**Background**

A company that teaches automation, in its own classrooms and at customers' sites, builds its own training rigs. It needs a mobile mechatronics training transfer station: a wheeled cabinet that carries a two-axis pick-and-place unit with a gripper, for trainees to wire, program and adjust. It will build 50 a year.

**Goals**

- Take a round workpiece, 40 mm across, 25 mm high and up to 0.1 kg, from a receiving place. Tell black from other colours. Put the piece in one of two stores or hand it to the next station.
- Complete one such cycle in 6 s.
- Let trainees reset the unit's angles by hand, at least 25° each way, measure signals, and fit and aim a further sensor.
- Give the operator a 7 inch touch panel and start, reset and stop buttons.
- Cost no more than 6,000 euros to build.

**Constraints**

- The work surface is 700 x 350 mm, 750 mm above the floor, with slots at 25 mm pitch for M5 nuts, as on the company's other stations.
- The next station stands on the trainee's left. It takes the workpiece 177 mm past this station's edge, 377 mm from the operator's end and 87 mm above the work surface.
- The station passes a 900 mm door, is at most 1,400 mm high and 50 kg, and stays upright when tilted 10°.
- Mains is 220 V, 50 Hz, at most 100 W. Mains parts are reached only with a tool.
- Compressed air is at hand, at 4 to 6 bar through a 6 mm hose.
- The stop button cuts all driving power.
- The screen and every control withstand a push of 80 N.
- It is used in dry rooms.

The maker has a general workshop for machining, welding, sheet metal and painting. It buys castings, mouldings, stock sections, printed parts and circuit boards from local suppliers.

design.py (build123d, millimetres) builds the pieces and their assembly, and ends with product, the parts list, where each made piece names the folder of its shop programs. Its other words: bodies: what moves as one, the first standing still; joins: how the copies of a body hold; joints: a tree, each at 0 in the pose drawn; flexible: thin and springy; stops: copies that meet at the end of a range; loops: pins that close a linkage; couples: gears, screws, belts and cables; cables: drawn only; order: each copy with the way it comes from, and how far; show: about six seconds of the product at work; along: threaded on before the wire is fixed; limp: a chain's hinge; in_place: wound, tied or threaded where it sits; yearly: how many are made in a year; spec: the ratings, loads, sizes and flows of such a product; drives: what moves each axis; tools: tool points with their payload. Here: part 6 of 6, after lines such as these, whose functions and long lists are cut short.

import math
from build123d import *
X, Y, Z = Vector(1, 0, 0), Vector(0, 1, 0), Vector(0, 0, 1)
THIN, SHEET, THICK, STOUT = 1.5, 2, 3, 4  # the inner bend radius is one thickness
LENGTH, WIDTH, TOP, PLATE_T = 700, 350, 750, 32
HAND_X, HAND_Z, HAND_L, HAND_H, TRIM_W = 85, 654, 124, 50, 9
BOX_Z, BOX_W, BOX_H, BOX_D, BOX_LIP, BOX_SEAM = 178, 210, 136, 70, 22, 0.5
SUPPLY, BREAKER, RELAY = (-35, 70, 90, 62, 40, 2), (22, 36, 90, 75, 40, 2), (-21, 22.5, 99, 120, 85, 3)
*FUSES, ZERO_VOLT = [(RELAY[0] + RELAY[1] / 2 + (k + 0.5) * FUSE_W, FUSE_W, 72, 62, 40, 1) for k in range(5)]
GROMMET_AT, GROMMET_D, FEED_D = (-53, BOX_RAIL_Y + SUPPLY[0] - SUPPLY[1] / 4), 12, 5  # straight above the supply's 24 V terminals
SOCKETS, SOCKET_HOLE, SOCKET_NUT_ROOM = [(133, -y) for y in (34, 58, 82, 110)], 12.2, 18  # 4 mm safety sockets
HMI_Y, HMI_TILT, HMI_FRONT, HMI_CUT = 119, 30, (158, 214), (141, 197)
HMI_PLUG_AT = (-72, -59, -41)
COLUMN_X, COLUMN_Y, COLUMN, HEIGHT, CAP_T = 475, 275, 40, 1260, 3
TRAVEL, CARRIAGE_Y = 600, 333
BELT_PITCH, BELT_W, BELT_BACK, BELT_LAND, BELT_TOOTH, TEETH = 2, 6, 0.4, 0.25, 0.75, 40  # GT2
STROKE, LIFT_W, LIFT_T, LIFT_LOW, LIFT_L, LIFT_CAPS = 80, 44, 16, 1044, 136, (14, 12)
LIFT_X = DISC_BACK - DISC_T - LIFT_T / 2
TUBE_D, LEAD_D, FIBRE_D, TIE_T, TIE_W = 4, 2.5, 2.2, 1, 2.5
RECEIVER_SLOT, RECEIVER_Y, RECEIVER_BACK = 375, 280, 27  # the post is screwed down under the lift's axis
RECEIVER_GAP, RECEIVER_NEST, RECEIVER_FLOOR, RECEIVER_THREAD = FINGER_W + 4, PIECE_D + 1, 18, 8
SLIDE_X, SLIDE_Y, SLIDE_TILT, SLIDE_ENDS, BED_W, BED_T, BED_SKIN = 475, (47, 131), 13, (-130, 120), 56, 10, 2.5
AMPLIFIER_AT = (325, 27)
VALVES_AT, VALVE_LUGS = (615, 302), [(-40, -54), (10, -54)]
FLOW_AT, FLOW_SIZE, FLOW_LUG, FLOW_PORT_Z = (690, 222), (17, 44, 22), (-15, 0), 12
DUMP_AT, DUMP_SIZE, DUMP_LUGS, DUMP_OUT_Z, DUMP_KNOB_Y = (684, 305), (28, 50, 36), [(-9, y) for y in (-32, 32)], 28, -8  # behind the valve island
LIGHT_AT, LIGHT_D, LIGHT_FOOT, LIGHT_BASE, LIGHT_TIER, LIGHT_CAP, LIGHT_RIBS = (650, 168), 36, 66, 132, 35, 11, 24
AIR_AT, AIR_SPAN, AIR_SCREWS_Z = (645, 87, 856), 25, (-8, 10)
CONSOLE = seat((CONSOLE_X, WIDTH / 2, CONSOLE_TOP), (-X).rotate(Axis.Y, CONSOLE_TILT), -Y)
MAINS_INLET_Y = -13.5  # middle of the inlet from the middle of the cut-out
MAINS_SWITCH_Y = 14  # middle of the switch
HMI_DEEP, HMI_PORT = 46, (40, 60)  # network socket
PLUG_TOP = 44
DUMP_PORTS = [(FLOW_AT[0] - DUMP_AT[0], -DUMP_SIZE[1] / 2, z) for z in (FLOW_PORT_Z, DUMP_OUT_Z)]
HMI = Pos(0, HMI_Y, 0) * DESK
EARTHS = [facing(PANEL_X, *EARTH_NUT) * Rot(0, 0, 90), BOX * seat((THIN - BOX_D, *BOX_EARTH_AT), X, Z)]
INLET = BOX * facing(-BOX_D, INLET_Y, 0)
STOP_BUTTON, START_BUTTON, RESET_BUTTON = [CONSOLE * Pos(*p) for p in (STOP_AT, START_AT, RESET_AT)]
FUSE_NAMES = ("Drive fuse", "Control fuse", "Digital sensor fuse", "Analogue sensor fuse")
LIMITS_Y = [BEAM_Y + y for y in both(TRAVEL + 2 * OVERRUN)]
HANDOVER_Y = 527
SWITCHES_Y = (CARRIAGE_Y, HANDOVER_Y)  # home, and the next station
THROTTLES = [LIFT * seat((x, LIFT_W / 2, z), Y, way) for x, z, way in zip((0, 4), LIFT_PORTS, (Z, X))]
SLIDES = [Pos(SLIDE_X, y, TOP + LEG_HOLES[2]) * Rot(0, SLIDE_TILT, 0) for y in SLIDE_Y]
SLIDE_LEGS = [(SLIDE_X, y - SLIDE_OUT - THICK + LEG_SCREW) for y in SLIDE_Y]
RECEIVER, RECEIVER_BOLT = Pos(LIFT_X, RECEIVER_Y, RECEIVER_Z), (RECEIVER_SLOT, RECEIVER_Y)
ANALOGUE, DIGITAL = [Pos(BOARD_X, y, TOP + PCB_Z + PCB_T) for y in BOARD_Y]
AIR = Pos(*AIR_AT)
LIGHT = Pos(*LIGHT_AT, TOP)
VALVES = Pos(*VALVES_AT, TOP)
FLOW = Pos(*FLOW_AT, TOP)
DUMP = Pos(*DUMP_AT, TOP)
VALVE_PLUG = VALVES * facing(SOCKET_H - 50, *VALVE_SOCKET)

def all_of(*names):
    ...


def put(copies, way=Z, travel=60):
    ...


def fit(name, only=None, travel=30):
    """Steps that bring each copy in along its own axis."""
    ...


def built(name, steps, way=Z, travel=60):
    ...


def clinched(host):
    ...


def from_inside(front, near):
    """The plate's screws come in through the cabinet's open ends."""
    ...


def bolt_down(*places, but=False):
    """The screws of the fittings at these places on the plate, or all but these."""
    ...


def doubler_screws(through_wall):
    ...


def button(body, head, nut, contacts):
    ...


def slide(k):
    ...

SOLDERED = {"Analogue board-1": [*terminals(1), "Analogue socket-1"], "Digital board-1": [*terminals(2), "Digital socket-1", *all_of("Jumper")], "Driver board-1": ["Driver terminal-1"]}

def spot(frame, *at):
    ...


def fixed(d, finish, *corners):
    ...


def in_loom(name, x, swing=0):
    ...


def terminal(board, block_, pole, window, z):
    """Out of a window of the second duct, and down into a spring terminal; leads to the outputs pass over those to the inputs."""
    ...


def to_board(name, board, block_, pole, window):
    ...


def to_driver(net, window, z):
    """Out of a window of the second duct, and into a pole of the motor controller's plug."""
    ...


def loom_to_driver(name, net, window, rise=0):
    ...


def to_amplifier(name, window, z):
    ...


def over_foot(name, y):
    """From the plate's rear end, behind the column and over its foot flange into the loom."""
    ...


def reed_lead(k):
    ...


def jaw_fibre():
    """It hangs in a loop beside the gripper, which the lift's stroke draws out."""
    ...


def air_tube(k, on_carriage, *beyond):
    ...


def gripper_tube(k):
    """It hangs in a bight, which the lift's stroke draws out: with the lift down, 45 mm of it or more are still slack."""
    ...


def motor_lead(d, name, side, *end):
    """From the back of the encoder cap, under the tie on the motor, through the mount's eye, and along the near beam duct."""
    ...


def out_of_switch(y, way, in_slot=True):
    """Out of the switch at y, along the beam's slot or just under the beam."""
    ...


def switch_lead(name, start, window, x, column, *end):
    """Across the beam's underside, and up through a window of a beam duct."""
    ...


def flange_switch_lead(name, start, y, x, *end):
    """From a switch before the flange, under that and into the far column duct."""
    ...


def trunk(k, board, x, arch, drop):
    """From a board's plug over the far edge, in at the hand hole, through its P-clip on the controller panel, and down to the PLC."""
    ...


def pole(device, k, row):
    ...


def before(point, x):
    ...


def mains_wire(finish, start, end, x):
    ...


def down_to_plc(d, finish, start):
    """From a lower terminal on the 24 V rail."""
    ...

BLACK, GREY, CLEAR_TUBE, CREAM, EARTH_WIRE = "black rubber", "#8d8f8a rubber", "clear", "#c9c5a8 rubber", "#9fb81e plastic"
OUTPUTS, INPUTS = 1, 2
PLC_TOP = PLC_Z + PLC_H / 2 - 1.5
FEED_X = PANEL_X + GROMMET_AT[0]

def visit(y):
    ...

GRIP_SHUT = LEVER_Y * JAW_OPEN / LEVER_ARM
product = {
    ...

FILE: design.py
    # Mains: 220 V 50 Hz, inlet with switch and fuse > 6 A breaker > supply, all in the power box; the inlet's earth goes to a screw of its own on the controller panel and one on the box.
    # 24 V, 4.2 A: one sheathed cable leaves the box straight upward, 65 clear of the mains wires, for the rail above the PLC. There its 0 V is earthed, and its plus is bridged over four fuses:
    #   Control fuse, 2 A (1.1 A drawn): PLC, touch panel and the safety relay's coil.
    #   Digital sensor fuse, 1 A (0.12 A): pins 21 and 22 of the digital cable.
    #   Analogue sensor fuse, 0.5 A (0.25 A): pins 6 and 7 of the analogue cable, and the three lamp outputs, so that the stack light shows red during a stop.
    #   Drive fuse, 2 A (1.4 A at the motor's peak): through the safety relay to digital outputs 0 to 7 and, by pins 9 and 10, to the motor driver.
    # Stop: the button opens the relay on two channels. The motor loses its supply, and the dump valve shuts the air off and vents lift and gripper; both their valves are bistable,
    #   so neither starts a stroke. The relay's signal contact goes to an input on the PLC itself, which then clears all drive outputs.
    #   The reset button only closes the relay: nothing moves until the start button is pressed, and the air then comes back softly. The valve's knob vents the station by hand.
    # Motor (0.8 A, limited to 1.15 A, which gives the 40 N peak): H-bridge of the driver board; output 6 runs it back, 7 forth, and output 1 slows it. The driver reads the encoder,
    #   and holds 250 or 30 mm/s whatever the load. It ramps at 1 m/s2, which takes 0.75 A at most for 24 kg of rotor and carriage, and at rest it shorts the winding.
    #   The PLC slows it for the last 40 mm (31 of ramp, 2.5 of scan). From 30 mm/s it stands in 0.8 mm, and a 10 ms scan scatters that by 0.3.
    # Trip: after 0.3 s at the current limit or with the encoder standing, or after 10 s above 0.8 A, the driver brakes and lights its red lamp. It runs again only when both
    #   direction outputs have been off for 5 s, so that a jammed motor takes 1 W at most on average. It drives only while the lift's upper reed switch is made.
    # Limit switches: normally closed; each opens at its end of the 600 travel, about 7 mm before its buffer, and gates the bridge for its own direction without the microcontroller.
    #   Whatever the PLC asks, the driver creeps in the last 40 mm before each, and everywhere until it has met one since its supply came on.
    #   To home, the carriage creeps back until the near one stops it and the encoder stands, and then runs forth to the home switch.
    # Valves: output 0 (dump valve, 2 W), 2 and 3 (lift up and down), 4 and 5 (gripper open and shut).
    # Inputs 0 and 1: fibre amplifier (receiver, jaw); 2 and 3: reed switches (lift down and up); 4 to 7: position switches at the slides, receiver and handover.
    # Analogue cable: the encoder's two tracks (to the counter module), home switch, flow sensor and optical sensor, and on outputs 0 to 2 the stack light.
    # Two cables link the driver to the boards: one brings its supply, outputs 1, 6 and 7 and input 3, and one the encoder's tracks from their second poles.
    # The start button and test sockets go straight to the PLC.
    # Ways: leads on the beam lie in its two ducts, the chain's lines are tied to both combs, and the loom is tied to two saddles and stays 3 inside the plate's edge.
    "cables": [
        trunk(1, ANALOGUE, 85, [(116, 205, 856), (102, 412, 842), (124, 386, 770)], [(125, 382, 712), (88, 396, HAND_Z)]),
        trunk(0, DIGITAL, 108, [(129, 295, 848), (130, 380, 828), (139, 372, 770)], [(142, 374, 712), (112, 394, HAND_Z)]),
        motor_lead(3.5, "motor", 1, *loom_to_driver("motor", "M1", 199)),
        motor_lead(3, "encoder", 0, *to_board("encoder", ANALOGUE, INPUTS, 2, 101.5)),
        fixed(4, GREY, *to_driver("FORTH", 199, 775)[::-1], *terminal(DIGITAL, OUTPUTS, 7, 199, 775)),
        fixed(3, GREY, *to_driver("TRACK_A", 199, 780.5)[::-1], (216, 199, 780.5), (216, 103, 780.5), *terminal(ANALOGUE, INPUTS, 3, 103, 780.5)),
        switch_lead("near limit", out_of_switch(LIMITS_Y[0], 1), -4, 455, (0, 1096.5, 11), *loom_to_driver("near limit", "LIMIT_BACK", 216.5, 4)),
        switch_lead("far limit", out_of_switch(LIMITS_Y[1], -1), 544, 455, (0, 1118.5, 13), *loom_to_driver("far limit", "LIMIT_FORTH", 213.5, 7)),
        *[reed_lead(k) for k in (0, 1)],
        switch_lead("slide 1", out_of_switch(SLIDE_Y[0], 1), 76, 457.6, (1, 1096.5, 14), *to_board("slide 1", DIGITAL, INPUTS, 4, 213.5)),
        switch_lead("slide 2", out_of_switch(SLIDE_Y[1], -1), 106, 460.2, (1, 1086.5, 11), *to_board("slide 2", DIGITAL, INPUTS, 5, 216.5)),
        flange_switch_lead("receiver", out_of_switch(RECEIVER_Y, 1)[0], 304, 477, *to_board("receiver", DIGITAL, INPUTS, 6, 229.5)),
        flange_switch_lead("home", out_of_switch(SWITCHES_Y[0], -1, False)[0], 311, 477, *to_board("home", ANALOGUE, INPUTS, 4, 104.5)),
        switch_lead("handover", out_of_switch(SWITCHES_Y[1], -1, False), 504, 457.6, (1, 1118.5, 13), *to_board("handover", DIGITAL, INPUTS, 7, 232.5)),
        jaw_fibre(),
        fixed(FIBRE_D, BLACK, spot(RECEIVER, 0, 0, -RECEIVER_FLOOR - 5), spot(RECEIVER, 0, 0, -45), (LIFT_X + 4, in_loom("receiver fibre", 0)[1], 777), in_loom("receiver fibre", LIFT_X - 14),
              *to_amplifier("receiver fibre", 21.5, TOP + 24)),
        fixed(3.5, BLACK, (AMPLIFIER_AT[0] - 38, 13, 763), (270, 13, 763), (256, 23, 763), (234, 23, 763), (238, 140, 763), (238, 183, 776), *terminal(DIGITAL, INPUTS, 0, 183, 776)),
        fixed(4, BLACK, spot(SLIDES[0], SLIDE_ENDS[0] - 11.5, 66, 14.5), spot(SLIDES[0], SLIDE_ENDS[0] - 11.5, 94, 14.5), (332, 124, 812), (445, 112, 772), (430, 142, 752), (340, 140, 752),
              (262, 119, 775), *terminal(ANALOGUE, INPUTS, 7, 119, 775)),
        fixed(4, GREY, spot(VALVE_PLUG, 0, 0, PLUG_TOP), spot(VALVE_PLUG, 0, 0, PLUG_TOP + 4), (513, in_loom("valves", 0)[1], 770), in_loom("valves", 493), *to_board("valves", DIGITAL, OUTPUTS, 3, 183)),
        fixed(4, GREY, spot(LIGHT, 1 - LIGHT_D / 2, 0, 12), spot(LIGHT, -32, 0, 12), (600, 200, TOP + 2), *over_foot("light", 225), *to_board("light", ANALOGUE, OUTPUTS, 0, 87)),
        fixed(3, BLACK, spot(FLOW, -FLOW_SIZE[0] / 2, 12, 4), spot(FLOW, -30, 12, 4), (600, 230, TOP + 2), *over_foot("flow", 231), *to_board("flow", ANALOGUE, INPUTS, 5, 119)),
        fixed(4, GREY, spot(DUMP, -9, -DUMP_SIZE[1] / 2, 22), (675, 237, 772), (640, 237, TOP + 6), *over_foot("dump", 237), *to_board("dump", DIGITAL, OUTPUTS, 0, 167)),
        # Air: service unit through flow sensor and dump valve to the valve island, and two tubes each to gripper and lift
        fixed(6, CLEAR_TUBE, spot(AIR, 0, -AIR_SPAN - 28, 0), spot(AIR, 0, -AIR_SPAN - 56, 0), spot(AIR, 0, -AIR_SPAN - 56, -82), (645, 138, 774), spot(FLOW, 0, -71, 18), spot(FLOW, 0, -40, FLOW_PORT_Z), spot(FLOW, 0, -18, FLOW_PORT_Z)),
        fixed(6, CLEAR_TUBE, spot(FLOW, 0, 18, FLOW_PORT_Z), spot(DUMP * Pos(0, 4), *DUMP_PORTS[0])),
        fixed(6, CLEAR_TUBE, spot(DUMP * Pos(0, 4), *DUMP_PORTS[1]), spot(DUMP * Pos(0, -30), *DUMP_PORTS[1]), (FLOW_AT[0], 213, TOP + 44), spot(VALVES, -14, 213 - VALVES_AT[1], 44), spot(VALVES, -14, -58, 44)),
        *[gripper_tube(k) for k in (0, 1)],
        air_tube(2, [291, (408, 291), (408, 330, 1200), (420, 362.5, 1174), spot(THROTTLES[1], 10, 0, 7.5)]),
        air_tube(3, [291, (412, 291), (404, 386, 1195), (LIFT_X, 386, 1160), (LIFT_X, 362.5, 1110), spot(THROTTLES[0], 10, 0, 7.5)]),
        # Mains, inside the power box
        *[mains_wire(colour, spot(INLET, 7 * s, MAINS_INLET_Y - 2, -30), spot(INLET, 4 * s, MAINS_SWITCH_Y - 3.5, -30), 124) for s, colour in ((-1, "brown plastic"), (1, "blue plastic"))],
        *[fixed(2, colour, spot(INLET, 4 * s, MAINS_SWITCH_Y + 3.5, -30), spot(INLET, 4 * s, MAINS_SWITCH_Y + 3.5, -44), spot(INLET, 4 * s, 54 - 2 * s, -44), (96, 225, BOX_Z + 54 - 2 * s),
                before(pole(BREAKER, s < 0, 1), 96), pole(BREAKER, s < 0, 1)) for s, colour in ((-1, "brown plastic"), (1, "blue plastic"))],
        *[mains_wire(colour, pole(BREAKER, s < 0, -1), pole(SUPPLY, s > 0, -1), 95 + 3 * s) for s, colour in ((-1, "brown plastic"), (1, "blue plastic"))],
        fixed(2.5, EARTH_WIRE, spot(INLET, 0, MAINS_INLET_Y + 2, -30), spot(INLET, 0, MAINS_INLET_Y + 2, -50), spot(EARTHS[0], 0, 44, 2.5), spot(EARTHS[0], 0, 17, 2.5)),
        fixed(2.5, EARTH_WIRE, spot(INLET, 0, MAINS_INLET_Y + 2, -30), spot(INLET, 0, MAINS_INLET_Y + 2, -42), spot(EARTHS[1], 0, 28, 40), spot(EARTHS[1], 0, 28, 2), spot(EARTHS[1], 0, 17, 2)),
        # 24 V and signals, inside the cabinet: the feed, the fused branches and 0 V, the switched 24 V, and the relay's coil and signal contact
        fixed(FEED_D, GREY, pole(SUPPLY, 0, 1), before(pole(SUPPLY, 0, 1), FEED_X), (FEED_X, pole(SUPPLY, 0, 1)[1], 380), (72, 101, 430), before(pole(FUSES[-1], 0, 1), 72), pole(FUSES[-1], 0, 1)),
        *[down_to_plc(2, "red plastic", pole(fuse, 0, -1)) for fuse in FUSES[1:]],
        down_to_plc(2, "blue plastic", pole(ZERO_VOLT, 0, -1)),
        mains_wire("red plastic", pole(FUSES[0], 0, -1), pole(RELAY, 2, -1), 58),
        down_to_plc(2, "red plastic", pole(RELAY, 1, -1)),
        down_to_plc(4, GREY, pole(RELAY, 0, -1)),
        fixed(4, BLACK, spot(STOP_BUTTON, 5, -17, -39), spot(STOP_BUTTON, 5, -45, -39), (24, 292, 535), before(pole(RELAY, 2, 1), 24), pole(RELAY, 2, 1)),
        fixed(4, BLACK, spot(RESET_BUTTON, -10, -14, -51), spot(RESET_BUTTON, -10, -14, -68), (14, 220, 542), before(pole(RELAY, 0, 1), 14), pole(RELAY, 0, 1)),
        fixed(4, BLACK, spot(START_BUTTON, -10, -14, -51), spot(START_BUTTON, -10, -14, -80), (50, 272, PLC_TOP)),
        *[fixed(2, BLACK, spot(CONSOLE, *p, THIN - 22), spot(CONSOLE, *p, -80 + 8 * k), (42, 118 + 3 * k, 556), (42, 118 + 3 * k, PLC_TOP)) for k, p in enumerate(SOCKETS)],
        fixed(5, GREY, spot(HMI * Pos(*HMI_PLUG_AT), 8, 0, -8.5), spot(HMI, 0, HMI_PLUG_AT[1], -50), spot(HMI, 40, 30, -70), spot(HMI, 40, 30, -205), (46, HMI_Y + 26, PLC_TOP)),
        fixed(5, "#2c7a3f rubber", spot(HMI, *HMI_PORT, 6 - HMI_DEEP), spot(HMI, *HMI_PORT, -205), (46, HMI_Y + HMI_PORT[1] - 4, PLC_TOP)),
    ],
    "order": [
        *built("floor", clinched("Floor-1")),
        *[step for copy in all_of("Castor doubler") for step in built(copy.lower().replace("-", " "), clinched(copy))], *doubler_screws(False),
        put(all_of("Castor fork", "Castor wheel"), -Z), *fit("Castor washer"), *fit("Castor nut"),
        *built("controller panel", [
            *clinched("Controller panel-1"), *fit("Supply rail"), *fit("Control rail"), *fit("Supply rail screw"), *fit("Power supply"), *fit("Circuit breaker"),
            *[step for name in ("Safety relay", *FUSE_NAMES, "Zero-volt terminal") for step in fit(name)],
            *built("power box", [*clinched("Power box-1"), put(all_of("Mains inlet", "Mains rocker"), -X), *fit("Grommet"),
                                 *[step for name in ("Earth lock washer", "Earth tag", "Earth screw") for step in fit(name, [2])]], -X, 160), *fit("Box screw", travel=100),
            *[step for name in ("Earth lock washer", "Earth tag", "Earth screw") for step in fit(name, [1], 100)],
            put(["Box lid-1"], -X), *fit("Box lid washer"), *fit("Box lid screw"),
            put(["PLC-1"], -X, 160), *fit("PLC screw", travel=160), *fit("Cable P-clip"), *fit("P-clip screw")]),
        *fit("Panel screw", travel=90),
        *built("near wall", clinched("Side wall-1"), -Y), *built("front rail", clinched("Cross rail-1"), Y, 400), *built("rear rail", clinched("Cross rail-2"), Y, 400),
        *built("far wall", clinched("Side wall-2"), Y), *fit("Cabinet screw"), *doubler_screws(True), *fit("Hand-hole trim"),
        *[put([copy]) for copy in all_of("Plate end profile", "Plate middle profile")],
        put(all_of("Plate nut"), -Y, 400), *[from_inside(front, near) for front in (True, False) for near in (True, False)], put(["Edge strip-1"], -Y), put(["Edge strip-2"], Y),
        put(all_of("Near cheek", "Far cheek"), -X), *fit("Cheek screw"),
        *built("console", [*clinched("Console front-1"), *fit("Console blank"), *fit("Socket strip"), *fit("Module screw"), *fit("Signal socket"), *fit("Ground socket"), *fit("Socket nut"),
                           *button("Emergency stop body-1", "Emergency stop head-1", "Emergency stop nut-1", "Emergency stop contacts-1"),
                           *[step for k in (1, 2) for step in button(f"Button barrel-{k}", f"Push button-{k}", f"Button nut-{k}", f"Button contacts-{k}")]], -X, 80),
        *fit("Console screw"),
        put(["Touch panel bracket-1"], -X), *fit("Bracket screw", travel=15),
        put(all_of("Touch panel", "Touch panel frame", "Screen gasket", "Touch screen"), Plane(HMI).z_dir), put(["Touch panel plug-1"], -Plane(HMI).x_dir, 30),
        put(["Panel clip-1"], Y, 30), put(["Panel clip-2"], -Y, 30), *fit("Clip screw"),
        *fit("Receiver post"), *bolt_down(RECEIVER_BOLT), *built("receiver", [{"put": ["Receiver-1"]}, *fit("Receiver sensor")], -X), *fit("Receiver screw"),
        *built("column", [{"put": ["Column-1"]}, put(["Foot flange-1"], -Z), *fit("Column screw"), put(all_of("Column nut"), Z, 520), *fit("Column cap")]), *fit("Foot washer"), *fit("Foot screw"),
        *fit("Flange stop", [2]), *fit("Flange screw", [3]), *fit("Beam flange"), *fit("Flange screw", [1, 2]), *fit("Flange stop", [1]), *fit("Flange screw", [4]),
        *built("beam", [
            {"put": ["Beam-1"]}, put(all_of("Beam nut"), Y, 720), put(all_of("Slot switch"), -Y, 400), put(["Limit switch-1"], -Y), put(["Limit switch-2"], Y), *fit("Slot switch screw"),
            put(all_of("Rail", "Rail block"), -X), *fit("Rail screw"), *fit("End stop"), *fit("Stop screw"),
            *fit("Stop pad"), *fit("Position switch"), *fit("Switch screw"), *fit("Beam duct"), *fit("Beam duct screw"),
            *built("motor", [{"put": ["Motor mount-1"]}, *fit("Motor lead grommet"), put(all_of("Gearhead", "Motor", "Encoder", "Motor shaft")), *fit("Motor screw"), put(["Drive pulley-1"], -Z), *fit("Pulley set screw, thread lock"),
                             {"put": ["Motor cable tie-1"], "in_place": "tied"}]),
            *built("idler fork", [
                {"put": ["Idler fork-1"]}, put(["Idler shim-1"], -X),
                *built("idler", [{"put": ["Idler pulley-1"]}, put(["Idler bearing outer ring-1", "Idler bearing inner ring-1"], -Z), put(["Idler bearing outer ring-2", "Idler bearing inner ring-2"])], -X),
                put(["Idler shim-2"], -X), put(["Idler axle-1"], -Z), *fit("Axle set screw, thread lock")]),
            *fit("Mount screw"), {"put": ["Timing belt-1"], "in_place": "threaded"},
            *built("carriage", [{"put": ["Carriage-1"]}, put(["Carriage magnet-1"], X), *fit("Pivot pin")], -X), *fit("Carriage screw", travel=40), {"put": ["Belt clamp-1"], "path": [[BELT_TOOTH, 0, 0], [0, 0, 30]]}, *fit("Clamp screw")], -X, 80),
        *fit("Beam screw"),
        *built("lift", [
            {"put": all_of("Cylinder barrel", "Cylinder rod cap", "Cylinder end cap", "Piston rod", "Piston seal")}, put(["Lift flange-1"], X), *fit("Cylinder screw"), *fit("Throttle"),
            put(all_of("Reed switch"), Z, 130), *fit("Reed switch screw"), put(["Fibre guide-1"], -Y), *fit("Guide screw"), *built("chain bracket", clinched("Chain bracket-1")), *fit("Chain bracket screw"), put(["Rod nut-1"], -Z),
            *built("gripper", [
                {"put": all_of("Gripper body", "Gripper guide", "Gripper piston", "Far gripper lever", "Near gripper lever", "Gripper jaw")}, *fit("Gripper adapter"), *fit("Adapter screw"), *[put([f"Gripper fitting-{k}", f"Fitting collar-{k}"], -Y) for k in (1, 2)],
                put(["Finger-1"], Y), put(["Finger-2"], -Y), *fit("Finger screw"), *fit("Jaw sensor")], -Z, 30)], -X),
        *fit("Lift flange screw"),
        *fit("Near column duct"), *fit("Far column duct"), *fit("Column duct screw", travel=45),
        *built("support arm", clinched("Support arm-1"), X), *fit("Arm screw"), put(["Chain support-1"]), *fit("Support screw, thread lock"),
        *[{"put": [copy], "in_place": "opened"} for copy in all_of("Chain fixed end", "Chain link", "Chain moving end")], *fit("Chain screw"),
        *slide(2), *slide(1),
        *built("motor controller", [{"put": ["Controller case-1"]}, *built("driver", [{"put": ["Driver board-1"]}, *fit("Driver terminal")], -X), *fit("Board screw"),
                                    *fit("Controller lid"), *fit("Lid screw"), put(["Driver plug-1"], -Y)]),
        *[step for name in ("Plate duct", "Board rail", "Short rail", "Sensor bracket", "Tie mount", "Flow sensor", "Air unit base") for step in fit(name)], *bolt_down(RECEIVER_BOLT, *SLIDE_LEGS, but=True),
        *fit("Board carrier"),
        *[step for board in ("Analogue board-1", "Digital board-1") for step in built(board[:-2].lower(), [{"put": [board]}, put(SOLDERED[board])])], *fit("Analogue plug"), *fit("Digital plug"),
        *fit("Fibre amplifier"), *built("valves", [{"put": ["Valve island-1"]}, *fit("Valve plug")], Z, 100), *fit("Dump valve"),
        *built("air unit", [*clinched("Air unit stand-1"), put(all_of("Air unit", "Regulator knob", "Filter bowl", "Lubricator bowl", "Gauge", "Gauge dial", "Outlet collar"), -X, 80), *fit("Air unit screw")]), *fit("Stand screw"),
        put(all_of("Stack light base", "Green lamp", "Amber lamp", "Red lamp", "Stack light cap")), *fit("Lug screw", travel=260),
        *[{"put": [copy], "in_place": "tied"} for copy in all_of("Chain lead tie", "Chain tube tie", "Loom tie")],
        *fit("Near column duct lid"), *fit("Far column duct lid"), *fit("Beam duct lid"), *fit("Plate duct lid"),
        *fit("Red workpiece"), *fit("Black workpiece", [1]), *fit("Black workpiece", [2]),
    ],
    "show": [
        {"move": {"travel": RECEIVER_Y - CARRIAGE_Y}, "seconds": 0.5},
        {"move": {"lift": STROKE}, "seconds": 0.5}, {"move": {"grip": GRIP_SHUT}, "seconds": 0.3}, {"move": {"lift": 0}, "seconds": 0.5},
        visit(SLIDE_Y[0]),
        {"move": {"lift": STROKE}, "seconds": 0.5}, {"move": {"grip": 0}, "seconds": 0.3}, {"move": {"lift": 0}, "seconds": 0.5},
        {"move": {"travel": HANDOVER_Y - CARRIAGE_Y}, "seconds": 2.2}, {"move": {"travel": 0}, "seconds": 1},
    ],
    "spec": {"size": [None, None, HEIGHT], "grams": 40000, "volts": 220, "watts": 100},
}
